Hand-over note after a visit to a contract crop sprayer

The customer sprays small, steep and often wet fields that tractors can't enter. They want a six-rotor spraying drone that they will fly, wash and mend themselves. Each repair comes out of their margin, so broken outer pieces must be cheap and quick to change. It is a middle-priced working machine. We expect to build 250 a year.

What they need:

- Carries 10 litres (10 kg) of liquid in a 12-litre tank, so that it doesn't brim over on slopes.
- Sprays at least 6 L/min.
- Hovers for 12 minutes with the full load.
- Runs on 44.4 V, because they own the chargers. Batteries are changed without tools, and none that has to be lifted may weigh more than 5 kg.
- Take-off mass is 40 kg at most; their permit stops there.
- In flight it measures no more than 2.7 m across the spinning propellers.
- For the pick-up, one person makes it fit 1.35 m by 1.35 m by 0.9 m high without tools, batteries in place.
- It stands safely on a 15 degree slope, full or empty.
- In flight the structure takes 2.5 g at full mass.
- It survives a 2 g landing at full mass that comes down on one side first while drifting sideways. Farm tracks jolt it as hard when packed.
- It works in rain, mud and spray chemicals, and is rinsed every evening. Water that gets in must get out.
- A broken propeller or damaged landing gear is changed at the field edge in ten minutes with hand tools. Anything else can wait for their workshop.

They supply the pilots and the liquid. We supply the complete aircraft with its batteries.

## Design

**Six rotors, and how large**

At 40 kg each rotor holds 40 × 9.81 / 6 = 65 N in hover. At 2.5 g its arm must carry 164 N.

On a hexagon, neighbouring rotors stand as far apart as the circle's radius. The 2.7 m limit would allow a 900 mm radius with 875 mm propellers, and hover power would fall by about a ninth. But the arms and, as it turns out, the legs would grow by 100 mm, which uses up the 0.9 m packing height. I take 800 mm and 775 mm propellers, with 25 mm between the swept circles.

The air through each disc moves at 7.5 m/s, so the ideal power is 65 × 7.5 = 490 W. With 70% for the propeller and 83% for motor and controller it is 850 W, or 5.1 kW for six. One 32 Ah battery would weigh nearly 9 kg and break the lifting limit. Two packs of 44.4 V and 16 Ah weigh 4.4 kg each and hold 1,420 Wh. Using 80% gives 13.4 minutes.

In hover the shaft needs about 700 W at an estimated 2,900 rpm, which is 2.3 N m. The direct-drive outrunner is rated at 3.5 N m. At 4,200 rpm torque and thrust both double, to 4.9 N m against a 6 N m peak and about 137 N per rotor, roughly twice the weight in all. I need no reducer. Three propellers of each hand cancel the torque.

**Folding down, so that lift shuts the joint**

An aircraft 2.37 m across can't travel in 1.35 m unless its arms move. Detachable arms would mean six wet power plugs every day. Arms that fold sideways put the whole lifting moment, 164 N × 0.556 m = 91 N m, across the pivot and its lock. I fold them downward, with the pivot 22 mm below the tube's line. Lift then presses the arm's socket against a flat face on the hinge block, and the catch carries nothing in flight.

Contact on that face starts 22 mm above the pivot, so the pin sees at most 91 / 0.022 = 4.1 kN. A 6 mm shoulder screw in double shear sees 73 MPa, and its two polymer bushes, each 10 mm long, 34 MPa. But from mid-cheek to mid-bush is 7.2 mm, so the screw bends at up to 2,050 × 7.2 / 21.2 = 700 MPa, which 304 stainless doesn't stand. The block stands between two 3 mm aluminium plates 60 mm apart. At the screws, 41 mm behind the pivot, the moment has grown to 98 N m. It reaches the plates as about 1.6 kN each, or 400 N for each of four M4 screws.

On the ground the catch works. Arm and rotor weigh about 1.7 kg. With all of that at the rotor and 2 g, the hook 47 mm above the pivot sees 1.7 × 2 × 9.81 × 556 / 47 = 395 N. It bites 4 mm, with its face parallel to the lip, so load doesn't open it. A thumb opens the catch, and lifting the arm's end takes less than 20 N. Folded, the arm stops against a rubber buffer and a spring clip holds it there, until a strap goes round all six for the road.

The arm tube is 35 by 1 mm in 6061. At the outer rivet hole it carries 83 N m at about 106 MPa, against a yield of about 240. A 1.5 mm wall would bring this down to 75 MPa but add 0.4 kg over the six, and the permit has no room for that. Carbon of the same section would save a third of a kilogram over six tubes. I keep aluminium because the customer's workshop can saw and drill a replacement from stock tube, and because wet carbon would corrode the socket and pod that hold it.

**Standing above its own folded arms**

The hanging arms set the leg length: 583 mm of tube leaves the lowest blade tip about 24 mm off the ground. The legs lean out 12 degrees onto skids 630 mm apart and 544 mm long. Empty, the packs and rotors hold the centre of mass a little above the frame's middle. Taken at 680 mm, the aircraft tips forward at atan(272 / 680) = 22 degrees.

A 2 g landing on one skid puts 392 N on each leg. At the socket's mouth that gives 392 × 0.115 = 45 N m. A sideways drag of a third of the load adds 130 × 0.56 = 73 N m. The 18 by 1.5 mm tube then sees about 400 MPa. That needs 7075, which yields at about 500 MPa. The third is a guess, though: at 0.46 of the load the leg stays bent. Each leg pushes on the end of its socket's bore, so the ball-lock pin only keeps it from falling out. Two pins free half the landing gear.

**Liquid below, batteries above**

The tank hangs under the frame from two bearers on the leg sockets. Its rear narrows between the hanging arms and brings the filler out behind the body, where it can be reached with the batteries in place. The floor slopes at 30 degrees towards a flat keel with the sump and a drain cock. Eight nozzles of 0.88 L/min spray 7 L/min, and a stirring jet takes 0.7. The pump gives 8 L/min.

The packs drop into a bay open at the top, and one hinged bar with a sprung catch holds both. Hover draws 115 A. The motors' peak is 6 × 70 = 420 A, or 210 A per pack, through 250 A plugs. Each arm has a pair of 10 AWG leads and a signal lead inside its tube. They cross the fold in a 16 mm conduit, fixed in the block and sliding in the tube, with slack laid in waves behind it. The spray hoses run under the tubes.

**Making 250 a year**

Motor pods number 1,500 pairs a year, which carries die-casting tools. The halves split along the tube's axis, so that one set of four screws closes the pod and clamps the arm. Propellers, battery cases, the bay and the skid tees are injection moulded, with draft. Hinge blocks, arm sockets and leg sockets are milled, and motor bases, bells and shafts turned. The plates are laser cut. At 250 each the large shells are thermoformed in ASA, and the tank is rotationally moulded in HDPE. The nose and the battery latch are printed in nylon, because they are intricate and few. Motor windings, magnets, speed controllers, pump, nozzles, sensors, cells and plugs are bought.

Assembly starts on the lower plate with the boards and hinge blocks. The arms arrive from the bench without propellers, are pinned, get their catches and are plugged in, and the top plate closes the frame. Then come the lower shell, leg sockets, upper shell, battery bay, nose, tank and landing gear, and last the propellers, the packs and the battery latch. A propeller comes off with four screws. A whole arm is workshop work, because its plug lies on the power board inside the frame.

**Check against the note**

- Tank, 12 litres filled to 10: met for volume. The 10 kg load is missed within the permitted mass, as shown below.
- Spray rate: met on the nozzles' rating, 7 L/min.
- Hover time: 13.4 minutes by calculation for the rotors alone at 40 kg. Pump and electronics take up to 0.2 kW more, and with the mass below and the rotors' 8 degree lean about 12.4 minutes remain. On estimated efficiencies that doesn't show 12; a rotor's power has to be measured before release.
- Voltage, battery change and lift: met, 44.4 V, by hand and 4.4 kg.
- Take-off mass: missed. I budgeted 29.1 kg dry, but the pieces with leads and hoses add up to an estimated 30.8 kg, so a full load leaves the ground at about 40.8 kg. Within the permit it carries about 9.2 kg of liquid. At least 30.8 − 30 = 0.8 kg must still come off, and has to be worked out of the frame plates and milled blocks.
- Width in flight: met, 2.37 m.
- Packed size: the size is met, about 1.20 by 1.12 by 0.79 m, but folding without harm to the blades is missed. The blades are one piece, so each must first be turned over the ribs on its pod. The window in which they pass each other is only about 8 degrees wide, and a careless user will knock blades together. A nicked blade can break in flight, so a soft holder must keep each propeller over its ribs while the arm folds; how none gets left on at take-off has to be worked out.
- Slope: met, about 22 degrees forwards or backwards and more sideways. At 15 degrees the mass may lie 272 − 680 × tan 15° = 90 mm off the middle, and a full tank lowers it.
- 2.5 g in flight: missed by calculation at the hinge pin, which needs a harder steel or a larger diameter. The tube, at 106 of 240 MPa, and the block's screws, at 400 / 8.8 = 45 MPa, hold a single load. Fatigue at the rivet hole and the bushes' permitted pressure have to be worked out. The castings, the bonded joint and the propeller roots are to be load-tested.
- 2 g landing: to be tested. The leg at its socket is the tightest place; the drag on wet ground has to be measured first, and above 0.46 of the load the leg needs a thicker wall.
- Jolts when packed: to be tested. A sideways jolt of 2 g could pull a folded arm from its clip with up to 1.7 × 2 × 9.81 × 556 / 48 = 390 N. I doubt that a spring clip holds that, so each aircraft comes with a 25 mm polyester strap, 2.5 m long and rated at 1,000 N, with a cam buckle that is closed by hand. It goes round all six tubes just above the pods and pulls them onto their buffers. There, 440 mm from the pivot, the same jolt pulls with 1.7 × 2 × 9.81 × 556 / 440 = 42 N. The strap turns by 54 degrees at a side arm, so it carries 42 / (2 × sin 27°) = 46 N. No arm opens until it is off, and it stays on the ground.
- Rain and rinsing: pods, battery sockets and bay drain, and the shells overlap. To be tested.
- Spray chemicals: not shown. Solvents can crack the PC lenses and PC-ABS battery cases, so both have to be checked against the customer's products.
- Ten-minute repairs: to be timed.
- Price: not costed, nor are the outer spare pieces; both have to be before release.

About 0.35 litre is expected to remain when the level switch reports an empty tank; the drain cock lets it out.

The model that follows has neither the lighter frame, a stronger hinge pin nor the blade holders yet, and the strap, which is bought, isn't drawn. Next:

1. Lighten the frame plates and milled blocks by at least 0.8 kg, calculate them again, add up the mass and weigh the first aircraft; the release waits for this.
2. Work out how no blade holder gets left on at take-off, and try them on all six arms; the release waits for this too.
3. Try the strap on a farm track, before the first delivery.
4. Choose the stronger hinge pin, before the release.

design.py (build123d, millimetres) builds the pieces and their assembly, and ends with product, the parts list, where each made piece names the folder of its shop programs. Part 1 of 4:

FILE: design.py
"""Six-rotor crop sprayer with folding arms, two top-loading batteries and a tank of 12 litres, filled to 10."""

import functools
import math

from build123d import *


def sin(degrees):
    return math.sin(math.radians(degrees))


def cos(degrees):
    return math.cos(math.radians(degrees))


def tan(degrees):
    return math.tan(math.radians(degrees))


def quad(x, y):
    return [(x, y), (-x, y), (-x, -y), (x, -y)]


def circle_of(radius, count, start=0):
    return [(radius * cos(start + k * 360 / count), radius * sin(start + k * 360 / count)) for k in range(count)]


# ---------------------------------------------------------------- Threads and standard parts
PITCH = {3: 0.5, 4: 0.7, 5: 0.8, 6: 1, 8: 1.25, 12: 1.75}
TAP_DRILL = {3: 2.5, 4: 3.3, 5: 4.2, 6: 5}
CLEAR = {3: 3.4, 4: 4.5, 5: 5.5, 6: 6.6}
CAP_HEAD = {3: (5.5, 3, 2.5), 4: (7, 4, 3), 5: (8.5, 5, 4)}  # ISO 4762: across, high, key
BUTTON_HEAD = {3: (5.7, 1.65, 2), 4: (7.6, 2.2, 2.5), 5: (9.5, 2.75, 3)}  # ISO 7380
LOCK_NUT = {3: (5.5, 2.4, 4), 4: (7, 3.2, 5), 5: (8, 4.7, 6.2)}  # ISO 10511: flats, hexagon, overall
CLINCH = {4: (5.4, 7.9, 2)}  # self-clinching nuts: hole, across, high
INSERT_D, INSERT_L = 5, 6  # heat-set insert M4
TOMMY_D = 3  # a cross hole by which a round post is tightened
BEARING_BORE, BEARING_D, BEARING_W, BEARING_PRESS, BEARING_SLIP = 12, 28, 8, 0.02, 0.01  # 6001-2RS

# ---------------------------------------------------------------- Rotor layout
ROTOR_CIRCLE = 800
ARM_HEADINGS = (0, 64, 116, 180, 244, 296)
ARM_REACH = 537  # hinge to rotor centre, in plan
ARM_LENGTH = 556  # hinge to motor axis, along the tube
DIHEDRAL = 8
FOLD_RANGE = 90  # downward
PROP_ANGLE, PROP_PARK = 91.5, 8  # turned so much further, the blades pass each other as the arms fold
SPRAY_ARMS = (0, 1, 2, 3)  # side and rear arms carry nozzles

# ---------------------------------------------------------------- Centre frame; z = 0 midway between the plates
CORE_H, PLATE_T = 60, 3
PLATE_IN, PLATE_OUT = CORE_H / 2, CORE_H / 2 + PLATE_T
PLATE_EDGE = [(203, 102), (203, 117), (180, 141), (175, 174), (128, 196), (104, 158), (66, 137)]  # one quarter
LOWER_WING, TOP_WING = [(235, 66)], [(235, 28), (203, 44)]
PLATE_CORNER = 6
TONGUE_W, TONGUE_END = 80, -232  # carries the nose
LEG_Y = 88
LEG_BOLTS, BOLT_TAP, BEARER_TAP = (150, 190), 11, 9.5  # steel M5, through both plates into each leg's socket
NOSE_TIE = (0, -130)  # the nose's top is screwed to the front spacer
BRIDGE_SPACERS = [(0, -NOSE_TIE[1]), NOSE_TIE]
LEG_SPACERS = [p for x in LEG_BOLTS for p in quad(x, LEG_Y)]
PLATE_WINDOWS = [(121, 0, 44, 130), (-160, 0, 50, 120)]  # x, y, width, length: over the two boards
STUD_LENGTH = 10

# ---------------------------------------------------------------- Fold; origin on the tube's line above the pivot
PIVOT_DROP, PIVOT_D, KNUCKLE_R, KNUCKLE_PLAY = 22, 6, 8, 0.3
BLOCK_W, BLOCK_BACK, FORK_W = 50, -62, 42
CHEEK_TOP = 6
BLOCK_WINDOW = (-58, -27, 44, 6.5)  # from, to, height, corner radius
BLOCK_SCREWS = [(x, y) for x in (-35, -48) for y in (-18, 18)]
SHELL_POST = -45
CABLE_BORE, BORE_CHAMFER, CONDUIT_D = 25, 2, 16
LIP_X, LIP_TOP = -13, 27
HOOK_POCKET = (7, 20, 22, 3.2)  # long, wide, floor, corner radius
HEAD_W, HEAD_FRONT, HEAD_TOP = 41.6, 22, 30
SLEEVE_D, SLEEVE_FLAT, SLEEVE_END = 41, 20, 64
TUBE_PLAY = 0.25  # over a drawn tube's nominal size
TUBE_RIVETS, RIVET_HOLE = [(50, 1), (29, -1)], 4.1  # along the arm, and from above or below; none crosses the leads' way
BUSH_D, BUSH_L, BUSH_PRESS = 8, 10, 0.06  # the press closes its bore by as much
HORN_W, HORN_BACK, HORN_TIP, HORN_BLEND = 26, -21.5, 9, 6.5  # under the block, it carries the folded arm's buffer and clip
BUFFER_AT, BUFFER_D, BUFFER_H, BUFFER_STUD = 48, 25, 12, (6, 10)  # along the folded arm
CLIP_T, CLIP_W, CLIP_NIP, CLIP_WRAP = 1.2, 25, 2, 32  # it stands so much inside the sleeve, and reaches so far past its middle
HORN_FACE = -SLEEVE_FLAT - BUFFER_H - CLIP_T
DECK_Z, EARS_W, CATCH_SLOT = 21, 25, 13.4
CATCH_PIN, CATCH_PIN_D, CATCH_PIN_L, CATCH_PIN_PRESS = (7, 25), 4, 24, 0.02
CATCH_W, CATCH_BOSS, CATCH_BLEND, CATCH_HEEL = 13, 3.7, 3.2, (-5, DECK_Z + 0.1 - CATCH_PIN[1])
HOOK_PLAY, HOOK_BITE = 0.3, 4  # the hook's face is parallel to the lip and spans the pin's level, so that no load opens it
HOOK_BACK, CATCH_TOP, TAIL_END, TAIL_UNDER = -18, 10, 27, 5.5  # from the catch's pin
SPRING_AT, SPRING_D, SPRING_WIRE, SPRING_SEAT, SPRING_SINK = 10, 5.4, 0.7, 6, 2
SPRING_FITTED = CATCH_PIN[1] + TAIL_UNDER - DECK_Z + 2 * SPRING_SINK
SPRING_FREE, SPRING_COILS = 17, 8
# The catch rests on the lip, and opens until its tail meets the socket. With the arm folded, it falls a degree onto its heel, ready to latch.
CATCH_RANGE = math.degrees(math.atan2(TAIL_UNDER, TAIL_END) + math.asin((CATCH_PIN[1] - SLEEVE_FLAT) / math.hypot(TAIL_END, TAIL_UNDER)))

# ---------------------------------------------------------------- Arm tube and motor pod; origin where tube and motor axes cross
TUBE_D, TUBE_WALL = 35, 1
POD_R, POD_TAPER, POD_BACK, POD_WALL, POD_DRAFT = 43, 30, -54, 2.2, 2
POD_TOP, POD_CEILING, POD_DEPTH, POD_FLOOR = 22, 3.5, 24, 3
CLAMP_GAP = 0.3  # each half stands off the tube's centre
NECK_R, NECK_END, SHUT_OFF, TUBE_STOP, THROAT_R = 21, -104, 4, -52, 12
TUBE_LENGTH = ARM_LENGTH + TUBE_STOP - HEAD_FRONT
EAR_SCREWS, EAR_R, EAR_H = [(-89, 23), (-89, -23)], 5.5, 10
POD_SCREWS, POD_TAP = [(-45, 17), (-45, -17)], 10
PEG_X, PEG_D, PEG_HOLE = -72, 5, 5.3  # clocks the pod on the tube
STEM_BOSS, STEM_D, STEM_LENGTH, STEM_THREAD, STEM_STUD, STEM_TAP, STEM_NUT = 31, 12, 50, 6, 8, 11, 3
PARK_MARK_D = 3  # a rib on each side, over which the blades are set before folding
DRAIN, LIGHT_LEAD = (-45, 0), (-36, 0)
ESC_SIZE, ESC_SCREWS, ESC_BOSS = (54, 32, 15), [(0, 20), (0, -20)], 3
BULLET_D, BULLET_PIN, BULLET_SLEEVE = 5.5, 7, 10  # the controller's five plugs
SUPPLY_PLUGS, PHASE_PLUGS = [(-ESC_SIZE[0] / 2, y, 11.5) for y in (6, -6)], [(x, -8, 19) for x in (6, 14, 22)]
LENS_D, LENS_BORE, LENS_H, LENS_WALL = 81, 42, 9, 1.8
LENS_SCREWS = [(0, 31), (0, -31)]
LIGHT_D, LIGHT_BORE, BOARD_T = 76, 47, 1.6
SEAL_T, SEAL_FITTED = 2, 1.3

# ---------------------------------------------------------------- Motor; z = 0 on the pod's top
MOTOR_D = 86
FOOT_D, FOOT_T, PILOT_D, PILOT_H = 82, 6, 34, 2.5
MOTOR_SCREWS = circle_of(26, 4, 45)
FOOT_VENTS, FOOT_VENT_D = circle_of(30, 4), 16
PHASE_HOLE = FOOT_VENTS[2]
STATOR_D, STATOR_BORE, STATOR_Z, STATOR_H, WINDING = 76, 35, 12, 20, 4  # 36 slots
SLOTS, POLES, AIR_GAP = 36, 40, 0.4
SHOULDER_D, RACE_SHOULDER = 40, 24.5
LOWER_BEARING, UPPER_BEARING = 2, 29
POST_TOP, PRELOAD_GAP = UPPER_BEARING + BEARING_W, 1  # the upper bearing floats on a wave washer
RING_BORE, RING_Z, RING_TOP = 82, 9, 36
BELL_UNDER, BELL_WEB, BELL_TOP, BELL_SPIGOT, BELL_BORE = POST_TOP + 1, 41, 46, 33, 78
BELL_VENTS, VENT_CIRCLE, VENT_W, VENT_ARC = 6, 29, 13, 22
SHAFT_END, SHAFT_HEAD_D, SHAFT_HEAD_H, SHAFT_TAP = LOWER_BEARING + 0.3, 15, 5, 11  # it ends short, so that its washer clamps both inner rings and their spacer
SHAFT_SEAT, SHAFT_PRESS, JOURNAL_D = 13, 0.04, BEARING_BORE - BEARING_SLIP  # the bell passes over the g5 journals

PROP_D, PROP_PITCH, CONING = 775, 305, 3
HUB_D, HUB_H, HUB_BORE, PROP_PLATE_T = 38, 10, SHAFT_HEAD_D + 0.1, 2
PROP_SCREWS, HUB_POCKETS = circle_of(13, 4, 45), circle_of(13.3, 4)
# radius, leading edge, trailing edge, thickness, share of the full twist
BLADE = [(16, 9.5, -9.5, 6, 0), (32, 11, -10, 5.8, 0.1), (50, 12, -10, 5.5, 0.3), (70, 17, -13, 4.8, 0.6), (92, 21, -22, 4.4, 0.9), (116, 23, -27, 4.4, 1),
         (145, 24, -28, 4.3, 1), (180, 24, -26, 4.2, 1), (220, 22, -23, 3.9, 1), (260, 20, -20, 3.5, 1), (300, 17, -17, 3, 1), (335, 13, -13, 2.6, 1),
         (362, 10, -11, 2.2, 1), (379, 8, -9, 1.9, 1), (PROP_D / 2, 4, -5, 1.5, 1)]
CAMBER, TRAILING_EDGE = 0.05, 0.8

# ---------------------------------------------------------------- Shells
SHELL_EDGE = [(243, 72), (214, 104), (212, 122), (188, 146), (186, 178), (126, 207), (100, 166), (66, 147)]  # one quarter
SHELL_WALL, SHELL_DRAFT, SHELL_CORNER, SHELL_ROUND = 2, 4, 16, 10
SHELL_LAP, SHELL_STEP = 6, 2.8  # the lower shell reaches up inside the upper one, which sheds water over it
DECK, BELLY = 60, 45  # heights
WING_FROM, WING_SLOPE = 172, 12
PANEL, PANEL_H, PANEL_SLOPE = [(128, -71), (169, -62), (169, 62), (128, 71)], 4, 35
ANTENNAS = quad(219, 58)
SCOOP_FLOOR, SCOOP_W, SCOOP_END, SCOOP_RAMP, SCOOP_SIDE = 42, 21, 207, 33, 78
DIMPLE_FLOOR, DIMPLE_D = 47, 13
PUCK, PUCK_D, PUCK_HOLE = (152, 106), 68, 12
NOTCH_GAP, NOTCH_BACK, ROUTER_R = 1, -35, 6.5
ROOT_SEAL_T, ROOT_SEAL_W = 1.5, 7  # sponge round each hinge block, in the shells' notches
NOSE_NOTCH, LEG_OPENING = (TONGUE_W + 14, 133), (137, 205.5)

# ---------------------------------------------------------------- Batteries and their bay
PACK_X, PACK_Y = -24.5, 59
PACK_L, PACK_W, PACK_H, PACK_WALL, PACK_CORNER, DRAFT = 159, 102, 142, 2, 6, 1
PACK_NOSE, PACK_NOSE_H = 27, 52
CROWN_FROM, CROWN_H, GRIP_FROM, GRIP_DEPTH = -50, 16, -9, 9
HANDLE_X, HANDLE_Z, HANDLE_EYE = 3, 12, 6.5  # the handle folds round the crown; its pivot stands over the pack's centre of mass
HANDLE_END, HANDLE_GRIP, HANDLE_SIDE, HANDLE_T = 91.5, 10, 8, 9
HANDLE_SEAT, HANDLE_SHOULDER = PACK_W / 2 - GRIP_DEPTH - 0.5, (5, 5.5)
BUTTON, BUTTON_SIZE, BUTTON_HOLE = (-24, -40), (20, 7), (17, 4.4)
BUTTON_DEPTH, BUTTON_GAP = 4, 0.5
PLUG_X, PLUG_SIZE, PLUG_DOWN, PLUG_FLANGE, PLUG_SCREWS, PLUG_END_PLAY = 95, (14, 40), 21.5, 12, 25, 1.5
CELLS = (147, 90, 136)
BAY_WALL, BAY_RIB, BAY_PLAY, BAY_SHELF, BAY_FLANGE = 2.5, 3, 0.6, 35.5, 6
BAY_ROOM = (-105, 83, 222)  # from x, to x, length, at the shelf
BAY_GAP, BAY_SEAL_LEG, BAY_SEAL_GRIP, BAY_SEAL_NIP = 3, 1.5, 4, 0.6  # a sponge edge seal on the deck's opening presses on the bay's wall
BAY_RIM = DECK + BAY_SEAL_LEG + BAY_WALL
BAY_DRAINS, SPOUT_D, SPOUT_END = [(PACK_X, PACK_Y), (PACK_X, -PACK_Y)], 12.5, -BELLY - 3  # they drain overboard
GUIDE_Y, GUIDE_FROM, GUIDE_SLOPE, GUIDE_TOP = 37, 54.3, 52, 62  # ribs beside each socket lead the pack into its well
BAY_SCREWS = [(x, y) for x in (-80, 30) for y in (-PACK_Y, PACK_Y)]
PACK_Z = -PLATE_IN + BAY_WALL + BAY_RIB
SOCKET_X, SOCKET_SIZE, SOCKET_SCREWS, SOCKET_HOLE = PACK_X + PLUG_X, (21, 62, 26), 27, (14, 38)
LATCH_Z = PACK_Z + PACK_H + PACK_WALL + 0.5
LATCH_T, LATCH_RIB, LATCH_RANGE, LATCH_LIP, LATCH_PLAY = 10, 15.5, 110, -117, 0.3
LATCH_PIVOT = (92, LATCH_Z + LATCH_T / 2)
LATCH_WINGS = [(-100, -78, 40), (70, 84, 52)]  # from, to, width
SPINE_T, SPINE_FOOT, SPINE_RAIL, SPINE_POST = 10, 16.6, 10, 12
SPINE_ENDS, SPINE_SCREWS, SPINE_HEAD = (-103, 81), [(-84, 0), (-12, 0), (60, 0)], 78

# ---------------------------------------------------------------- Nose
NOSE_W, NOSE_BACK, NOSE_TIP, NOSE_CHAMFER = 124, -149, -282, 18
NOSE_TOP, NOSE_BOTTOM, NOSE_WALL, NOSE_ROUND = 68, -37, 2, 5
NOSE_BROW, NOSE_SLOPE, NOSE_SHOULDER, NOSE_LIP = -208, 32, 14, -124
NOSE_SCREWS = [(x, y) for x in (-30, 30) for y in (-163, -222)]
COVER_SCREWS = [(x, y) for x in (-55, 55) for y in (-160, -252)]
CAMERA, CAMERA_W, RIB_T, RIB_TOP, CAMERA_FLOOR, CAMERA_BACK = (0, -262, 43), 30, 5, 57, 26, -240
RADAR_SIZE, RADAR_Z = (56, 14, 22), -16
TOF, TOF_SIZE = (0, -248), (20, 14, 12)
NOSE_SPOTS, NOSE_SPOT_D = [(-35, -266), (35, -266)], 11
GROMMET, GROMMET_D = (0, -163), 16
FOOT_Y, FOOT_BASE_D, MAST_Y, MAST_H, MAST_D, RTK_D = -148, 48, -176, 26, 24, 58
FOOT_SCREWS = [(-16, -158), (16, -158)]

# ---------------------------------------------------------------- Boards and modules
POWER_AT, POWER_SIZE, POWER_T, POWER_SPACER = (100, 0), (76, 180), 2.4, 10
POWER_HOLES = quad(33, 85)
POWER_TOP = -PLATE_IN + POWER_SPACER + POWER_T
POLE_Y = 10
BATTERY_PADS = [(SOCKET_X - POWER_AT[0], side * PACK_Y + pole * POLE_Y) for side in (1, -1) for pole in (1, -1)]
ARM_PLUGS = [(38, 0, 0), (13, 90, 90), (-10, 90, 90), (-22, 0, 180), (-10, -90, 270), (13, -90, 270)]  # each socket's mouth: x, y, heading
AUX_PADS, AUX_PITCH, AUX_HOLE = {"regulator": (28, 45), "pump": (28, -45)}, 6, 1.6
PLUG_PITCH, PLUG_OUT, PLUG_H, PLUG_INSET, PLUG_PIN, LEAD_HOLE = 10.9, 14, 10.4, 24.6, 3.8, 6.2  # XT90, and the board contacts
CONTACT_D, CONTACT_H, CONTACT_PIN, CONTACT_STUD = 15, 16, 8, 5
CONTROL_AT, CONTROL_SIZE, DAMPER_H = (-153, 0), (64, 104), 12
CONTROL_HOLES = quad(27, 47)
CONTROL_TOP = -PLATE_IN + DAMPER_H + BOARD_T
PORT_NAMES = (("radar", "range", "rtk", "link", "arm 6", "arm 1", "arm 2", "supply"), ("pump", "flow", "level", "arm 5", "arm 4", "arm 3", "remote", "compass"))
PORT_X, PORT_PITCH = 26, 10.5
PORTS = {name: (side * PORT_X, (k - 3.5) * PORT_PITCH) for side, row in zip((1, -1), PORT_NAMES) for k, name in enumerate(row)}
MODULE_SIZE, MODULE_SCREWS = (40, 50, 14), 18
REGULATOR_AT, LINK_AT, RECEIVER_AT, RTK_AT = (176, 47), (176, -47), (-210, 48), (0, -202)

# ---------------------------------------------------------------- Landing gear
LEG_D, LEG_WALL, LEG_LENGTH, LEG_LEAN, LEG_X = 18, 1.5, 583, 12, 188
LEG_SEAT, LEG_GRIP, LEG_MOUTH, LEG_PIN, LEG_PIN_D, LEG_PIN_HOLE = 18, 42, 1.5, 42, 5, 5.8  # along the leg from the plate
SOCKET_W, PAD_X, PAD_H, PAD_BLEND = 24, 140, 29, 6.5
SKID_LENGTH, FOAM_D, FOAM_BORE, FOAM_LENGTH = 544, 40, LEG_D - 1, 114
TEE_D, TEE_RUN, TEE_H, TEE_SEAT, TEE_BOLT, TEE_FLAT = 23, 36, 44, 11, 31, 12
LEG_REACH = LEG_SEAT + LEG_LENGTH + TEE_SEAT
CORE_Z = FOAM_D / 2 + LEG_REACH * cos(LEG_LEAN) + PLATE_OUT
SKID_X = LEG_X + LEG_REACH * sin(LEG_LEAN)

# ---------------------------------------------------------------- Tank; z = 0 on its top
TANK_W, TANK_FRONT, TANK_H, TANK_WALL, TANK_ROUND = 276, -135, 165, 3, 10
FILLER_Y, TANK_NOSE_R, TANK_NOSE_ANGLE, TANK_CORNER = 220, 62, 31, 34
KEEL_W, KEEL_FRONT, KEEL_BACK, KEEL_SLOPE = 130, -100, 70, 30
BEARER_L, BEARER_W, BEARER_T = 324, 24, 4
TANK_NUTS, BOSS_D, BOSS_HOLE, BOSS_H = quad(112, LEG_Y), 22, 12, 3  # spin-welded bosses with closed inserts
TANK_Z = -PLATE_OUT - PAD_H - BEARER_T - BOSS_H
FILLER_THREAD, FILLER_PITCH, FILLER_D, FILLER_H, FILLER_SEAT, FILLER_TAP = 92, 3, 100, 72, 84, 24
COLLAR_D, COLLAR_T, CAP_D, CAP_H, CAP_PLUG, CAP_ROOF = 142, 6, 136, 14, 18, 4
CAP_LAND, CAP_STEP = 108, 1.2  # only this narrow land squeezes the gasket
FLUTE_D, FLUTE_DEPTH, CAP_FLUTES, SUMP_FLUTES = 10, 1.5, 30, 14
GASKET_D, GASKET_TAB, GASKET_T, GASKET_FITTED, GASKET_LIP = 146, (20, 6), 3, 2.2, 1.2
SUMP_Y, SUMP_THREAD, SUMP_PITCH, SUMP_D, SUMP_H, SUMP_HOLE = 26, 48, 2, 62, 20, 54
O_RING_BORE, O_RING_CORD, O_RING_SEAT = 50, 2.5, 2
SUMP_CAP_H, SUMP_PLUG, OUTLET_THREAD, OUTLET_PITCH = 12, 15, 16, 1.5
PUMP_Y, PUMP_NUTS, PUMP_AXIS, PUMP_HEAD_X = -50, [(x, y) for x in (-45, 0) for y in (-18, -82)], 44, 52
MANIFOLD_Z, MANIFOLD_NUTS = -62, 24
COCK, COCK_BORE, COCK_AXIS, COCK_RANGE = (-48, 54), 7, 15, 90  # empties the tank past the strainer
JET, BREATHER_Y, FITTING_D, JET_BORE = (-10, -120), 130, 12, 1
LEVEL_SWITCH = (-COCK[0], COCK[1])  # in the floor, across the sump from the cock

# ---------------------------------------------------------------- Frames
CORE = Pos(0, 0, CORE_Z)
FLIP = Rot(180, 0, 0)
TO_X, TO_Y, TO_FRONT = Rot(0, 90, 0), Rot(-90, 0, 0), Rot(90, 0, 0)  # turn z to +x, +y, -y
ROOT_PLANS = [Pos(*centre) * Rot(0, 0, heading) * Pos(-ARM_REACH, 0) for centre, heading in zip(circle_of(ROTOR_CIRCLE, 6), ARM_HEADINGS)]
RAISE = Pos(0, 0, -PIVOT_DROP) * Rot(0, -DIHEDRAL, 0) * Pos(0, 0, PIVOT_DROP)
FOLDED = Pos(0, 0, -PIVOT_DROP) * Rot(0, FOLD_RANGE - DIHEDRAL, 0) * Pos(0, 0, PIVOT_DROP)
HORN_SEAT = FOLDED * Pos(BUFFER_AT, 0, HORN_FACE)
CATCH = RAISE * Pos(CATCH_PIN[0], 0, CATCH_PIN[1])
ROOTS = [CORE * plan for plan in ROOT_PLANS]
ARMS = [root * RAISE for root in ROOTS]
PODS = [arm * Pos(ARM_LENGTH, 0, 0) for arm in ARMS]
MOTORS = [pod * Pos(0, 0, POD_TOP) for pod in PODS]
ROTORS = [motor * Rot(0, 0, PROP_ANGLE) for motor in MOTORS]
LEG_SOCKETS = [CORE * Rot(0, 0, turn) * Pos(0, y, -PLATE_OUT) for turn in (0, 180) for y in (-LEG_Y, LEG_Y)]
LEG_LINE = Pos(LEG_X, 0, 0) * Rot(0, -LEG_LEAN, 0)
LEGS = [socket * LEG_LINE for socket in LEG_SOCKETS]
TEES = [leg * Pos(0, 0, -LEG_REACH) for leg in LEGS]
SKIDS = [Pos(side * SKID_X, 0, FOAM_D / 2) for side in (1, -1)]
PACKS = [CORE * Pos(PACK_X, y, PACK_Z) for y in (PACK_Y, -PACK_Y)]
LIDS = [pack * Pos(0, 0, PACK_H) for pack in PACKS]
LATCH_ROOT = Plane(origin=(LATCH_LIP + LIP_TOP, 0, LATCH_Z - KNUCKLE_R), x_dir=(0, 0, -1), z_dir=(-1, 0, 0)).location  # the bar's lip lies as a hinge block's does
TANK = CORE * Pos(0, 0, TANK_Z)
FILLER = TANK * Pos(0, FILLER_Y, 0)
SUMP = TANK * Pos(0, SUMP_Y, -TANK_H) * FLIP
DRAIN_COCK = TANK * Pos(*COCK, -TANK_H) * FLIP
PUMP = TANK * Pos(0, PUMP_Y, -TANK_H - BOSS_H - PUMP_AXIS)
MANIFOLD = TANK * Pos(0, TANK_FRONT - BOSS_H, MANIFOLD_Z)
POWER = CORE * Pos(*POWER_AT, POWER_TOP - POWER_T)
CONTROL = CORE * Pos(*CONTROL_AT, CONTROL_TOP - BOARD_T)
UP = (Align.CENTER, Align.CENTER, Align.MIN)
DOWN = (Align.CENTER, Align.CENTER, Align.MAX)


def spot(frame, x=0, y=0, z=0):
    return tuple((frame * Pos(x, y, z)).position)


def way(frame, x=0, y=0, z=0):
    return tuple((frame * Pos(x, y, z)).position - frame.position)


def at_roots(points):
    return [spot(plan, *point)[:2] for plan in ROOT_PLANS for point in points]


SHELL_SCREWS = at_roots([(SHELL_POST, 0)])
SHELL_SEATS = [DIMPLE_FLOOR if abs(x) > WING_FROM else DECK for x, _ in SHELL_SCREWS]


# ---------------------------------------------------------------- Sketches and cutters that several pieces use
def polygon(points, radius=0):
    points = list(points)
    if sum(a[0] * b[1] - b[0] * a[1] for a, b in zip(points, points[1:] + points[:1])) < 0:
        points.reverse()
    with BuildSketch() as sketch:
        Polygon(*points, align=None)
        if radius:
            fillet(sketch.vertices(), radius)
    return sketch.sketch


def oblong(x, y, width, length, radius):
    with BuildSketch() as sketch:
        with Locations((x, y)):
            RectangleRounded(width, length, radius)
    return sketch.sketch


def whole(quarter):
    """The corners of an outline that is symmetric about both axes."""
    half = quarter + [(-x, y) for x, y in reversed(quarter)]
    return half + [(-x, -y) for x, y in half]


def turned(profile):
    """A solid of revolution about z, from (radius, z) corners."""
    with BuildPart() as part:
        revolve(Plane.XZ * polygon(profile), Axis.Z)
    return part.part


def ring(outer, inner, height, z=0):
    return turned([(inner / 2, z), (outer / 2, z), (outer / 2, z + height), (inner / 2, z + height)])


def drilled(diameter, depth):
    """A blind hole down from z = 0, with the drill's point."""
    return turned([(0, 0), (diameter / 2, 0), (diameter / 2, -depth), (0, -depth - diameter / 2 / tan(59))])


def tapped(size, depth):
    """A blind thread down from z = 0, drilled three pitches deeper."""
    core, floor = TAP_DRILL[size] / 2, -depth - 3 * PITCH[size]
    return turned([(0, 0), (size / 2, 0), (size / 2, -depth), (core, -depth), (core, floor), (0, floor - core / tan(59))])


def taper(diameter, height, draft, z=0):
    """A drafted boss or core pin that stands on z and narrows away from it."""
    return turned([(0, z), (diameter / 2, z), (diameter / 2 - abs(height) * tan(draft), z + height), (0, z + height)])


def tub(x, y, width, length, radius, bottom, top):
    """A drafted block, given at its bottom, that widens upward."""
    with BuildPart() as part:
        grow = (top - bottom) * tan(DRAFT)
        extrude(Pos(0, 0, top) * oblong(x, y, width + 2 * grow, length + 2 * grow, radius + grow), amount=bottom - top, taper=DRAFT)
    return part.part


def slope(x, y, z, normal):
    return Plane(origin=(x, y, z), z_dir=normal)


# ================================================================ Shells and nose
def scoop(inset):
    """The trough in which a stub antenna stands, along +x."""
    with BuildPart() as trough:
        for z in (SCOOP_FLOOR - inset, DECK + 2):
            start = SCOOP_END - (z - SCOOP_FLOOR) / tan(SCOOP_RAMP) - inset / sin(SCOOP_RAMP)
            width = SCOOP_W + 2 * ((z - SCOOP_FLOOR) / tan(SCOOP_SIDE) + inset / sin(SCOOP_SIDE))
            with BuildSketch(Plane.XY.offset(z)):
                with Locations((start + 50, 0)):
                    SlotOverall(100, width)
        loft(ruled=True)
    return trough.part


def shell_plan(inset):
    with BuildSketch() as plan:
        add(polygon(whole(SHELL_EDGE), SHELL_CORNER))
        if inset:
            offset(amount=-inset)
    return plan.sketch


@functools.cache
def upper_form(inset):
    """The upper shell's skin, or with an inset the tool inside it."""
    with BuildPart() as form:
        extrude(shell_plan(inset), amount=DECK - inset, taper=SHELL_DRAFT)
        for side in (1, -1):
            split(bisect_by=slope(side * WING_FROM, 0, DECK, (side * sin(WING_SLOPE), 0, cos(WING_SLOPE))).offset(-inset), keep=Keep.BOTTOM)
        roof = [edge for face in form.faces() if face.normal_at().Z > 0.9 for edge in face.edges()]
        fillet([edge for edge in set(roof) if roof.count(edge) == 2], 30 - inset)
        roof = [edge for face in form.faces() if face.normal_at().Z > 0.9 for edge in face.edges()]
        fillet([edge for edge in roof if roof.count(edge) == 1], SHELL_ROUND - inset)
        for side in (1, -1):
            with BuildSketch(Plane.XY.offset(DECK - inset)):
                add(polygon([(side * x, y) for x, y in PANEL], 9))
                if inset:
                    offset(amount=-inset * tan(PANEL_SLOPE / 2))
            extrude(amount=PANEL_H, taper=90 - PANEL_SLOPE)
        with Locations(*[Pos(0, y, 0) * Rot(0, 0, 0 if x > 0 else 180) for x, y in ANTENNAS]):
            add(scoop(inset), mode=Mode.SUBTRACT)
        if not inset:
            fillet([edge for edge in form.edges(Select.NEW) if edge.center().Z > SCOOP_FLOOR + 0.05], SHELL_WALL + 0.2)
        floor, radius = DIMPLE_FLOOR - inset, DIMPLE_D / 2 + inset * tan(25)
        with Locations(*[at for at, seat in zip(SHELL_SCREWS, SHELL_SEATS) if seat == DIMPLE_FLOOR]):
            add(turned([(0, floor), (radius, floor), (radius + 12 / tan(50), floor + 12), (0, floor + 12)]), mode=Mode.SUBTRACT)
    return form.part


@functools.cache
def lower_form(inset):
    """The lower shell's skin, belly up."""
    with BuildPart() as form:
        extrude(Pos(0, 0, -SHELL_LAP) * shell_plan(SHELL_STEP + inset), amount=SHELL_LAP + BELLY - inset, taper=SHELL_DRAFT)
        fillet(form.faces().sort_by(Axis.Z)[-1].edges(), SHELL_ROUND - inset)
    return form.part


def root_notches():
    return [plan * oblong(NOTCH_BACK + 13, 0, 26, BLOCK_W + 2 * NOTCH_GAP, ROUTER_R) for plan in ROOT_PLANS]


def bay_outline(margin):
    start, end, length = BAY_ROOM
    return oblong((start + end) / 2, 0, end - start + 2 * margin, length + 2 * margin, PACK_CORNER + margin)


UPPER_HOLES = [(at, CLEAR[4]) for at in SHELL_SCREWS + [NOSE_TIE]] + [(at, 8.5) for at in ANTENNAS] + [(PUCK, 12.5)]
LOWER_HOLES = [(at, CLEAR[4]) for at in SHELL_SCREWS] + [(at, SPOUT_D + 2.5) for at in BAY_DRAINS]
NOTCH_TOP = PLATE_IN + NOTCH_GAP


def upper_openings():
    return [bay_outline(BAY_WALL + BAY_GAP)]


def lower_openings():
    legs = [oblong(x, y, LEG_OPENING[1] - LEG_OPENING[0], SOCKET_W + 4, ROUTER_R) for x, y in quad(sum(LEG_OPENING) / 2, LEG_Y)]
    return root_notches() + legs + [oblong(0, NOSE_NOTCH[1] + 12, NOSE_NOTCH[0], 24, ROUTER_R)]


def make_upper_shell():
    with BuildPart() as shell:
        add(upper_form(0))
        add(upper_form(SHELL_WALL), mode=Mode.SUBTRACT)
        with BuildSketch():
            add(root_notches())
        extrude(amount=NOTCH_TOP, mode=Mode.SUBTRACT)
        with BuildSketch():
            add(upper_openings())
            for at, diameter in UPPER_HOLES:
                with Locations(at):
                    Circle(diameter / 2)
        extrude(amount=2 * DECK, mode=Mode.SUBTRACT)
    return shell.part


def make_lower_shell():
    with BuildPart() as shell:
        add(lower_form(0))
        add(lower_form(SHELL_WALL), mode=Mode.SUBTRACT)
        with BuildSketch(Plane.XY.offset(-SHELL_LAP)):
            add(lower_openings())
            for at, diameter in LOWER_HOLES:
                with Locations(at):
                    Circle(diameter / 2)
        extrude(amount=2 * BELLY, mode=Mode.SUBTRACT)
    return shell.part


@functools.cache
def nose_hull(inset):
    side, corner = NOSE_W / 2, NOSE_W / 2 - NOSE_CHAMFER
    with BuildPart() as hull:
        with BuildSketch(Plane.XY.offset(NOSE_BOTTOM + inset)):
            add(polygon([(side, NOSE_LIP), (-side, NOSE_LIP), (-side, NOSE_TIP + NOSE_CHAMFER), (-corner, NOSE_TIP), (corner, NOSE_TIP), (side, NOSE_TIP + NOSE_CHAMFER)]))
            if inset:
                offset(amount=-inset, kind=Kind.INTERSECTION)
        extrude(amount=NOSE_TOP - NOSE_BOTTOM - 2 * inset)
        split(bisect_by=slope(0, NOSE_BROW, NOSE_TOP, (0, -sin(NOSE_SLOPE), cos(NOSE_SLOPE))).offset(-inset), keep=Keep.BOTTOM)
        for hand in (1, -1):
            split(bisect_by=slope(hand * (side - NOSE_SHOULDER), 0, NOSE_TOP, (hand * sin(25), 0, cos(25))).offset(-inset), keep=Keep.BOTTOM)
        back = hull.faces().sort_by(Axis.Y)[-1].edges()
        fillet([edge for edge in hull.edges() if edge not in back], NOSE_ROUND - inset)
        if inset:
            split(bisect_by=slope(0, NOSE_BACK - inset, 0, (0, 1, 0)), keep=Keep.BOTTOM)
        else:
            with Locations((0, NOSE_BACK, DECK + 1)):
                Box(2 * NOSE_W, 60, 200, align=(Align.CENTER, Align.MIN, Align.MAX), mode=Mode.SUBTRACT)
    return hull.part


def make_nose_tray():
    with BuildPart() as tray:
        add(nose_hull(0))
        add(nose_hull(NOSE_WALL), mode=Mode.SUBTRACT)
        split(bisect_by=Plane.XY, keep=Keep.BOTTOM)
        with Locations(*[(x, y, NOSE_BOTTOM + 1) for x, y in NOSE_SCREWS]):
            Cylinder(6, -PLATE_OUT - NOSE_BOTTOM - 1, align=UP)
            Hole(CLEAR[4] / 2, 10)
        with Locations(*[(x, y, NOSE_BOTTOM + 1) for x, y in COVER_SCREWS]):
            Cylinder(5.5, -NOSE_BOTTOM - 1, align=UP)
        with Locations(*[(x, y, -4) for x, y in COVER_SCREWS]):
            Cylinder(3.4, 50, align=DOWN, mode=Mode.SUBTRACT)
            Hole(CLEAR[3] / 2, 10)
        with Locations((0, NOSE_BACK, -PLATE_OUT - 0.5)):
            Box(TONGUE_W + 2, 10, 50, align=UP, mode=Mode.SUBTRACT)
        with Locations((0, NOSE_TIP, RADAR_Z)):
            Box(RADAR_SIZE[0] + 0.6, 10, RADAR_SIZE[2] + 0.6, mode=Mode.SUBTRACT)
        with Locations((*TOF, NOSE_BOTTOM)):
            Box(TOF_SIZE[0] - 4, TOF_SIZE[1] - 5, 6, mode=Mode.SUBTRACT)
        with Locations((*GROMMET, NOSE_BOTTOM)):
            Hole(GROMMET_D / 2, 3)
    return tray.part


def make_nose_cover():
    _, camera_y, camera_z = CAMERA
    rib = [(NOSE_TIP + 1, CAMERA_FLOOR - 6), (NOSE_TIP + 1, RIB_TOP - 14), (NOSE_TIP + 13, RIB_TOP), (CAMERA_BACK + NOSE_WALL + 13, RIB_TOP), (CAMERA_BACK + NOSE_WALL, RIB_TOP - 12), (CAMERA_BACK + NOSE_WALL, CAMERA_FLOOR - NOSE_WALL), (NOSE_TIP + 8, CAMERA_FLOOR - NOSE_WALL)]
    with BuildPart() as cover:
        add(nose_hull(0))
        add(nose_hull(NOSE_WALL), mode=Mode.SUBTRACT)
        split(bisect_by=Plane.XY)
        # The camera's well between two ribs
        extrude(Plane.YZ * polygon(rib), amount=CAMERA_W / 2 + RIB_T, both=True)
        with Locations((0, CAMERA_BACK, CAMERA_FLOOR)):
            Box(CAMERA_W + 0.4, 60, 50, align=(Align.CENTER, Align.MAX, Align.MIN), mode=Mode.SUBTRACT)
        with Locations(Pos(0, camera_y, camera_z) * TO_X):
            Hole(CLEAR[3] / 2, CAMERA_W / 2 + RIB_T)
        with Locations(Pos(0, CAMERA_BACK, camera_z - 8) * TO_Y):
            Hole(3, 6)
        with Locations(*[Pos(x, y, NOSE_TOP + (y - NOSE_BROW) * tan(NOSE_SLOPE)) * Rot(NOSE_SLOPE, 0, 0) for x, y in NOSE_SPOTS]):
            Hole(NOSE_SPOT_D / 2, 0.8)
        with Locations(*COVER_SCREWS):
            Cylinder(5.5, 14, align=UP)
            Cylinder(1.15, 11, align=UP, mode=Mode.SUBTRACT)
        with Locations(*[(x, y, NOSE_TOP) for x, y in FOOT_SCREWS]):
            Hole(CLEAR[3] / 2, 3)
        with Locations((0, MAST_Y + 10, NOSE_TOP)):
            Hole(4, 3)
        with Locations((*NOSE_TIE, DECK)):
            Cylinder(5, 2, align=UP)
            Hole(CLEAR[4] / 2 + 0.25, NOSE_TOP - DECK)
    return cover.part


def make_antenna_foot():
    with BuildPart() as foot:
        with Locations((0, FOOT_Y)):
            Cylinder(FOOT_BASE_D / 2, 14, align=UP)
        chamfer(foot.edges().sort_by(Axis.Z)[-1], 3)
        with BuildSketch():
            with Locations((0, MAST_Y + 12)):
                Circle(MAST_D / 2 + 1)
        with BuildSketch(Plane.XY.offset(MAST_H)):
            with Locations((0, MAST_Y)):
                Circle(MAST_D / 2)
        loft()
        with Locations((0, MAST_Y, MAST_H)):
            Cylinder(6.15, 9, align=DOWN, mode=Mode.SUBTRACT)
        with BuildSketch():
            with Locations((0, MAST_Y + 10)):
                Circle(5)
        with BuildSketch(Plane.XY.offset(MAST_H - 8)):
            with Locations((0, MAST_Y)):
                Circle(5)
        loft(mode=Mode.SUBTRACT)
        with Locations(*FOOT_SCREWS):
            Cylinder(1.15, 12, align=UP, mode=Mode.SUBTRACT)
        with Locations(NOSE_TIE):
            Hole(4.4, 14)
    return foot.part


# ================================================================ Propellers
def blade_station(radius, lead, trail, thickness, twist, hand, shares):
    """Points of the camber line at these shares of the chord, each with half the blade's thickness there."""
    rise = twist * PROP_PITCH / (2 * math.pi * max(radius, 100))
    chord, points = lead - trail, []
    for share in shares:
        y, bow = lead - share * chord, 4 * share * (1 - share)
        z = HUB_H / 2 + (radius - BLADE[0][0]) * tan(CONING) + y * rise + twist * CAMBER * chord * (bow - 0.8)
        foil = 2.6 * math.sqrt(share) * (1 - share) * (thickness - TRAILING_EDGE / 3) + TRAILING_EDGE * share
        points.append((Vector(radius, hand * y, z), Vector(0, 0, foil / 2)))
    return points


def blade_section(row, hand):
    line = blade_station(*row, hand, [(k / 8) ** 2 for k in range(9)])
    skin = [mid + half for mid, half in reversed(line)] + [mid - half for mid, half in line[1:]]
    return Wire([Edge.make_spline(skin, parameters=list(range(len(skin)))), Edge.make_line(skin[-1], skin[0])])


def propeller(hand):
    blade = Solid.make_loft([blade_section(row, hand) for row in BLADE])
    with BuildPart() as prop:
        rim = HUB_D / 2 - HUB_H / 2 * tan(DRAFT)
        add(Rot(0, 0, 90) * turned([(0, 0), (rim, 0), (HUB_D / 2, HUB_H / 2), (rim, HUB_H), (0, HUB_H)]))
        with PolarLocations(0, 2):
            add(blade)
        Hole(HUB_BORE / 2, HUB_H)
        with Locations(*PROP_SCREWS):
            add(taper(CLEAR[4] + 0.1, HUB_H, 0.5), mode=Mode.SUBTRACT)
        with Locations(*HUB_POCKETS):
            add(taper(8, HUB_H - 2.5, 2), mode=Mode.SUBTRACT)
    return prop.part


def make_propeller_ccw():
    return propeller(1)


def make_propeller_cw():
    return propeller(-1)


# ================================================================ Motor pod
def pod_plan(inset, back):
    radius = POD_R - inset
    touch, tail = (-radius * sin(POD_TAPER), radius * cos(POD_TAPER)), (radius / sin(POD_TAPER) + back) * tan(POD_TAPER)
    with BuildSketch() as plan:
        with BuildLine():
            ThreePointArc((touch[0], -touch[1]), (radius, 0), touch)
            Polyline(touch, (back, tail), (back, -tail), (touch[0], -touch[1]))
        make_face()
        fillet(plan.vertices().group_by(Axis.X)[0], 6 - inset)
    return plan.sketch


def along_tube(profile):
    return TO_X * turned(profile)


@functools.cache
def pod_skin(height):
    """Half a pod, solid, on its parting face."""
    with BuildPart() as skin:
        extrude(pod_plan(0, POD_BACK), amount=height, taper=POD_DRAFT)
        fillet(skin.faces().sort_by(Axis.Z)[-1].edges(), 1.5)
        add(along_tube([(0, NECK_END - 1), (NECK_R - 2, NECK_END - 1), (NECK_R, NECK_END + 3), (NECK_R, POD_BACK + 12), (0, POD_BACK + 12)]))
        split(bisect_by=slope(NECK_END, 0, 0, (-cos(SHUT_OFF), 0, sin(SHUT_OFF))), keep=Keep.BOTTOM)
        extrude(oblong(EAR_SCREWS[0][0], 0, 2 * EAR_R, 2 * (EAR_SCREWS[0][1] + EAR_R), EAR_R - 0.5), amount=EAR_H, taper=POD_DRAFT)
        split(bisect_by=Plane.XY.offset(CLAMP_GAP))
    return skin.part


def pod_room(height):
    """The controller's room and the tube's seat."""
    with BuildPart() as room:
        extrude(pod_plan(POD_WALL, TUBE_STOP + POD_WALL), amount=height, taper=POD_DRAFT + 0.5)
        fillet(room.faces().sort_by(Axis.Z)[-1].edges(), 1)
        with BuildSketch(Plane.XY.offset(height)):
            with Locations(*[(x - 5, y + math.copysign(3, y)) for x, y in POD_SCREWS]):
                RectangleRounded(20, 16, 5)
        extrude(amount=-height, taper=POD_DRAFT, mode=Mode.SUBTRACT)
        add(along_tube([(0, NECK_END - 1), (TUBE_D / 2, NECK_END - 1), (TUBE_D / 2, TUBE_STOP), (THROAT_R, TUBE_STOP + 0.6), (THROAT_R, TUBE_STOP + 14), (0, TUBE_STOP + 14)]))
        split(bisect_by=Plane.XY)
    return room.part


def pod_top_skin():
    with BuildPart() as skin:
        add(pod_skin(POD_TOP))
        with Locations(*circle_of(POD_R - 0.3, 2, PROP_ANGLE + PROP_PARK)):
            add(taper(PARK_MARK_D, POD_TOP - 3, POD_DRAFT, CLAMP_GAP))
    return skin.part


def pod_top_core():
    with BuildPart() as core:
        add(pod_room(POD_TOP - POD_CEILING))
        with Locations((PEG_X, 0)):
            add(taper(PEG_D, -3.5, 3, TUBE_D / 2 + 1), mode=Mode.SUBTRACT)
        add(taper(PILOT_D - 0.5, POD_TOP, 3))
        with Locations(PHASE_HOLE):
            add(taper(FOOT_VENT_D + 3, POD_TOP, 3))
        with Locations(*POD_SCREWS):
            add(taper(5.6, POD_TOP, 1.5))
        with Locations(*EAR_SCREWS):
            add(taper(5.2, EAR_H, 2))
    return core.part


def make_pod_top():
    with BuildPart() as top:
        add(pod_top_skin())
        add(pod_top_core(), mode=Mode.SUBTRACT)
        with Locations((0, 0, POD_TOP)):
            Hole(PILOT_D / 2, 5)
        with Locations(*[(x, y, POD_TOP) for x, y in MOTOR_SCREWS]):
            Hole(CLEAR[4] / 2, 5)
    return top.part


def pod_bottom_skin():
    with BuildPart() as skin:
        add(pod_skin(POD_DEPTH))
        with Locations((PEG_X, 0)):
            add(taper(STEM_D + 1, STEM_BOSS - 15, POD_DRAFT, 15))
            add(taper(STEM_THREAD - 1.2, TUBE_D / 2 + 1.5 - STEM_BOSS, 2.5, STEM_BOSS), mode=Mode.SUBTRACT)
        with Locations(*POD_SCREWS):
            add(taper(7, POD_TAP - POD_DEPTH, 3, POD_DEPTH), mode=Mode.SUBTRACT)
    return skin.part


def pod_bottom_core():
    floor = POD_DEPTH - POD_FLOOR
    with BuildPart() as core:
        add(pod_room(floor))
        with Locations(*ESC_SCREWS, *LENS_SCREWS):
            add(taper(7, -ESC_BOSS, 5, floor), mode=Mode.SUBTRACT)
        with Locations(DRAIN, LIGHT_LEAD):
            add(taper(5, POD_FLOOR + 1, 4, floor - 1))
        with Locations(*POD_SCREWS, *EAR_SCREWS):
            add(taper(3.1, POD_TAP - 3, 2.5))
    return core.part


def make_pod_bottom():
    """Built floor up, as it lies in the die."""
    with BuildPart() as bottom:
        add(pod_bottom_skin())
        add(pod_bottom_core(), mode=Mode.SUBTRACT)
        with Locations(*[(x, y, POD_DEPTH) for x, y in ESC_SCREWS + LENS_SCREWS]):
            Hole(3 / 2, POD_FLOOR + ESC_BOSS)
        with Locations(*EAR_SCREWS, *POD_SCREWS):
            Hole(4 / 2, POD_TAP)
        with Locations((PEG_X, 0, STEM_BOSS)):
            Hole(STEM_THREAD / 2, STEM_BOSS - 15)
    return bottom.part


# ================================================================ Tank
@functools.cache
def tank_form(inset):
    side, apex = TANK_W / 2, FILLER_Y + TANK_NOSE_R / sin(TANK_NOSE_ANGLE)
    shoulder = apex - side / tan(TANK_NOSE_ANGLE)
    with BuildPart() as form:
        with BuildSketch(Plane.XY.offset(-TANK_ROUND)) as plan:
            add(polygon([(side, TANK_FRONT), (side, shoulder), (0, apex), (-side, shoulder), (-side, TANK_FRONT)]))
            corners = plan.vertices().sort_by(Axis.Y)
            fillet(corners[-1], TANK_NOSE_R)
            fillet(corners[:-1], TANK_CORNER)
            offset(amount=-TANK_ROUND)
        extrude(amount=2 * TANK_ROUND - TANK_H)
        lean, drop = sin(KEEL_SLOPE), -cos(KEEL_SLOPE)
        for x, y, normal in ((KEEL_W / 2, 0, (lean, 0, drop)), (-KEEL_W / 2, 0, (-lean, 0, drop)), (0, KEEL_FRONT, (0, -lean, drop)), (0, KEEL_BACK, (0, lean, drop))):
            split(bisect_by=slope(x, y, -TANK_H, normal).offset(-TANK_ROUND), keep=Keep.BOTTOM)
        offset(amount=TANK_ROUND - inset, kind=Kind.ARC)
    return form.part


def tank_holes():
    """Each opening's place, with z out of the wall, and its diameter."""
    holes = [(Pos(0, FILLER_Y, 0), FILLER_THREAD), (Pos(0, SUMP_Y, -TANK_H) * FLIP, SUMP_HOLE)]
    holes += [(Pos(x, y, 0), BOSS_HOLE) for x, y in TANK_NUTS]
    holes += [(Pos(x, y, -TANK_H) * FLIP, BOSS_HOLE) for x, y in PUMP_NUTS]
    holes += [(Pos(x, TANK_FRONT, MANIFOLD_Z) * TO_FRONT, BOSS_HOLE) for x in (-MANIFOLD_NUTS, MANIFOLD_NUTS)]
    holes += [(Pos(JET[0], TANK_FRONT, JET[1]) * TO_FRONT, GROMMET_D), (Pos(*LEVEL_SWITCH, -TANK_H) * FLIP, GROMMET_D)]
    return holes + [(Pos(0, BREATHER_Y, 0), GROMMET_D), (Pos(*COCK, -TANK_H) * FLIP, BOSS_HOLE + 2)]


def make_tank():
    with BuildPart() as tank:
        add(tank_form(0))
        add(tank_form(TANK_WALL), mode=Mode.SUBTRACT)
        for place, diameter in tank_holes():
            with Locations(place):
                Hole(diameter / 2, TANK_WALL + 1)
    return tank.part


def add_holes(holes):
    with BuildSketch() as sketch:
        for points, diameter in holes:
            with Locations(*points):
                Circle(diameter / 2)
    return sketch.sketch


def around(centre, points):
    return [(centre[0] + x, centre[1] + y) for x, y in points]


MODULE_HOLES = [p for at in (REGULATOR_AT, LINK_AT) for p in around(at, [(0, MODULE_SCREWS), (0, -MODULE_SCREWS)])]
SMALL_HOLES = around(POWER_AT, POWER_HOLES) + around(CONTROL_AT, CONTROL_HOLES) + MODULE_HOLES
KEY_HOLES = around(POWER_AT, POWER_HOLES[::3]) + around(CONTROL_AT, CONTROL_HOLES[::3])  # over the board screws that no window bares
LOWER_CLINCHES = BRIDGE_SPACERS + BAY_SCREWS


def make_lower_plate():
    edge = whole(LOWER_WING + PLATE_EDGE)
    front = edge.index((-PLATE_EDGE[-1][0], -PLATE_EDGE[-1][1])) + 1
    edge[front:front] = [(-TONGUE_W / 2, -PLATE_EDGE[-1][1]), (-TONGUE_W / 2, TONGUE_END), (TONGUE_W / 2, TONGUE_END), (TONGUE_W / 2, -PLATE_EDGE[-1][1])]
    with BuildPart() as plate:
        with BuildSketch():
            add(polygon(edge, PLATE_CORNER))
            add(add_holes([(at_roots(BLOCK_SCREWS) + SHELL_SCREWS, CLEAR[4]), (LEG_SPACERS, CLEAR[5]), (LOWER_CLINCHES + NOSE_SCREWS, CLINCH[4][0]),
                           (SMALL_HOLES, CLEAR[3]), ([GROMMET], GROMMET_D + 7)]), mode=Mode.SUBTRACT)
            with Locations((PACK_X, PACK_Y), (PACK_X, -PACK_Y)):
                RectangleRounded(80, 76, 12, mode=Mode.SUBTRACT)
        extrude(amount=PLATE_T)
    return plate.part

def make_top_plate():
    with BuildPart() as plate:
        with BuildSketch():
            add(polygon(whole(TOP_WING + PLATE_EDGE[1:]), PLATE_CORNER))
            add([bay_outline(BAY_WALL + 1)] + [oblong(*window, 10) for window in PLATE_WINDOWS], mode=Mode.SUBTRACT)
            add(add_holes([(at_roots(BLOCK_SCREWS) + SHELL_SCREWS + BRIDGE_SPACERS, CLEAR[4]), (LEG_SPACERS, CLEAR[5]), ([PUCK], PUCK_HOLE), (KEY_HOLES, 5)]), mode=Mode.SUBTRACT)
        extrude(amount=PLATE_T)
    return plate.part


# ================================================================ Fold
def horn_face():
    """Where the horn's face, parallel to the folded arm, leaves the block's, and where it ends."""
    end = spot(HORN_SEAT, CLIP_W / 2)[::2]
    return (-KNUCKLE_R, end[1] + (end[0] + KNUCKLE_R) / tan(DIHEDRAL)), end


def block_profile():
    roots = [(HORN_BACK, -PLATE_IN), (-KNUCKLE_R, -PLATE_IN)]
    start, end = horn_face()
    knuckle, shoulder = (KNUCKLE_R, -PLATE_IN), (KNUCKLE_R, CHEEK_TOP)
    with BuildSketch() as profile:
        add(polygon([(BLOCK_BACK, -PLATE_IN), roots[0], (HORN_BACK, start[1]), (end[0] - HORN_TIP, end[1]), end, start, roots[1], knuckle, shoulder, (-KNUCKLE_R, PLATE_IN), (BLOCK_BACK, PLATE_IN)]))
        fillet([profile.vertices().sort_by_distance(at)[0] for at in (knuckle, shoulder)], KNUCKLE_R)
        fillet([profile.vertices().sort_by_distance(at)[0] for at in roots], HORN_BLEND)
    return profile.sketch


def block_window():
    start, end, height, radius = BLOCK_WINDOW
    return oblong((start + end) / 2, 0, end - start, height, radius)


def hook_pocket():
    length, width, _, radius = HOOK_POCKET
    return oblong(LIP_X - length / 2, 0, length, width, radius)


def hook_gate():
    length, width, _, radius = HOOK_POCKET
    return oblong(LIP_X - length + 12, 0, 24, width, radius)


def bore_mouth(size):
    """The chamfer that keeps a bore's edge off the conduit; z points out of the face."""
    bore = CABLE_BORE / 2
    return turned([(0, -size), (bore, -size), (bore + size, 0), (0, 0)])


SOCKET_MOUTH, SOCKET_CHAMFER = -7.5, 5  # the socket's back leans, so that this leaves about 1 at the bore's top and 4 at its bottom


def make_hinge_block():
    with BuildPart() as block:
        with BuildSketch(Plane.XZ):
            add(block_profile())
            add(block_window(), mode=Mode.SUBTRACT)
            with Locations((0, -PIVOT_DROP)):
                Circle(PIVOT_D / 2, mode=Mode.SUBTRACT)
        extrude(amount=BLOCK_W / 2, both=True)
        with Locations((-KNUCKLE_R, 0, 0)):
            Box(3 * KNUCKLE_R, FORK_W, CORE_H + 3 * HORN_BLEND, align=(Align.MIN, Align.CENTER, Align.CENTER), mode=Mode.SUBTRACT)
        with BuildSketch(Plane.XY.offset(-PLATE_IN)):
            Rectangle(-2 * BLOCK_BACK, 2 * BLOCK_W)
            Rectangle(-2 * BLOCK_BACK, HORN_W, mode=Mode.SUBTRACT)
        extrude(amount=-2 * BUFFER_AT, mode=Mode.SUBTRACT)
        with Locations(TO_X):
            Hole(CABLE_BORE / 2, -BLOCK_BACK)
        add(Pos(-KNUCKLE_R, 0, 0) * TO_X * bore_mouth(BORE_CHAMFER), mode=Mode.SUBTRACT)
        extrude(Pos(0, 0, HOOK_POCKET[2]) * hook_pocket(), amount=10, mode=Mode.SUBTRACT)
        extrude(Pos(0, 0, LIP_TOP) * hook_gate(), amount=10, mode=Mode.SUBTRACT)
        with Locations(*BLOCK_SCREWS, (SHELL_POST, 0)):
            Hole(4 / 2, PLATE_IN)
        with Locations(HORN_SEAT):
            Hole(BUFFER_STUD[0] / 2, -HORN_BACK)
    return block.part


def socket_profile():
    """The socket from the side. Its back is square to the block and stops the open arm; its underside is cut away, so that only the buffer stops the folded one."""
    pivot, front, radius = Vector(0, -PIVOT_DROP), Vector(HEAD_FRONT, -DECK_Z), KNUCKLE_R - KNUCKLE_PLAY
    on_knuckle = lambda angle: pivot + Vector(cos(angle), sin(angle)) * radius
    touch = math.degrees(math.atan2(front.Y - pivot.Y, front.X) - math.acos(radius / (front - pivot).length))
    back_top = (-KNUCKLE_R / cos(DIHEDRAL) + (HEAD_TOP + PIVOT_DROP) * tan(DIHEDRAL), HEAD_TOP)
    with BuildSketch() as profile:
        with BuildLine():
            ThreePointArc(on_knuckle(180 - DIHEDRAL), on_knuckle(-120), on_knuckle(touch))
            Polyline(on_knuckle(touch), front, (HEAD_FRONT, DECK_Z + 2), (CATCH_PIN[0] + 6, HEAD_TOP), back_top, spot(RAISE.inverse(), -KNUCKLE_R)[::2], on_knuckle(180 - DIHEDRAL))
        make_face()
    return profile.sketch


def rivet_places(radius):
    return [Pos(x, 0, side * radius) * Rot(90 - 90 * side, 0, 0) for x, side in TUBE_RIVETS]


def sleeve_section():
    with BuildSketch() as section:
        Circle(SLEEVE_D / 2)
        Rectangle(2 * SLEEVE_D, 2 * SLEEVE_FLAT, mode=Mode.INTERSECT)
    return section.sketch


def make_arm_socket():
    with BuildPart() as socket:
        with BuildSketch(Plane.XZ):
            add(socket_profile())
            add(add_holes([([(0, -PIVOT_DROP)], BUSH_D), ([CATCH_PIN], CATCH_PIN_D - CATCH_PIN_PRESS)]), mode=Mode.SUBTRACT)
        extrude(amount=HEAD_W / 2, both=True)
        with BuildSketch(Plane.YZ.offset(HEAD_FRONT)):
            add(sleeve_section())
        extrude(amount=SLEEVE_END - HEAD_FRONT)
        bore = (TUBE_D + TUBE_PLAY) / 2
        add(along_tube([(0, -KNUCKLE_R), (CABLE_BORE / 2, -KNUCKLE_R), (CABLE_BORE / 2, HEAD_FRONT), (bore, HEAD_FRONT), (bore, SLEEVE_END - 0.5), (bore + 0.5, SLEEVE_END), (0, SLEEVE_END)]), mode=Mode.SUBTRACT)
        with BuildSketch(Plane.XY.offset(DECK_Z)):
            Rectangle(60, 2 * HEAD_W)
            Rectangle(60, EARS_W, mode=Mode.SUBTRACT)
            Rectangle(60, CATCH_SLOT)
        extrude(amount=HEAD_TOP, mode=Mode.SUBTRACT)
        with Locations((CATCH_PIN[0] + SPRING_AT, 0, DECK_Z)):
            Hole(SPRING_SEAT / 2, SPRING_SINK)
        with Locations(*rivet_places(SLEEVE_FLAT)):
            Hole(RIVET_HOLE / 2, 5)
        add(Pos(SOCKET_MOUTH, 0, 0) * TO_X * FLIP * bore_mouth(SOCKET_CHAMFER), mode=Mode.SUBTRACT)
    return socket.part


def catch_profile(hooked=True):
    on_lip = lambda x, z: spot(CATCH.inverse(), x, 0, z)[::2]
    face, tip = LIP_X - HOOK_PLAY, LIP_TOP - HOOK_BITE
    heel = Vector(CATCH_HEEL)
    touch = math.degrees(math.atan2(heel.Y, heel.X) + math.acos(CATCH_BOSS / heel.length))
    corner = on_lip(face, LIP_TOP)
    blends = [(heel.X, corner[1] - (heel.X - corner[0]) * tan(DIHEDRAL)), (CATCH_BOSS, TAIL_UNDER)]
    hook = [corner if hooked else on_lip(face + 3.5, LIP_TOP), on_lip(face, tip), on_lip(face - 1, tip)]
    with BuildSketch() as profile:
        add(polygon([*circle_of(CATCH_BOSS, 1, touch), CATCH_HEEL, blends[0], *hook, (HOOK_BACK, TAIL_UNDER), (HOOK_BACK, CATCH_TOP - 2.5), (HOOK_BACK + 2.5, CATCH_TOP),
                     (TAIL_END - 5, CATCH_TOP), (TAIL_END, CATCH_TOP - 2), (TAIL_END, TAIL_UNDER), blends[1], (CATCH_BOSS, 0)]))
        fillet([profile.vertices().sort_by_distance(at)[0] for at in blends], CATCH_BLEND)
        Circle(CATCH_BOSS)
    return profile.sketch


def make_arm_catch():
    with BuildPart() as catch:
        with BuildSketch(Plane.XZ):
            add(catch_profile())
            Circle((CATCH_PIN_D + 0.1) / 2, mode=Mode.SUBTRACT)
        extrude(amount=CATCH_W / 2, both=True)
        with Locations((SPRING_AT, 0, TAIL_UNDER)):
            Hole(SPRING_SEAT / 2, SPRING_SINK)
    return catch.part


def make_catch_spring():
    return ring(SPRING_D, SPRING_D - 2 * SPRING_WIRE, SPRING_FITTED)
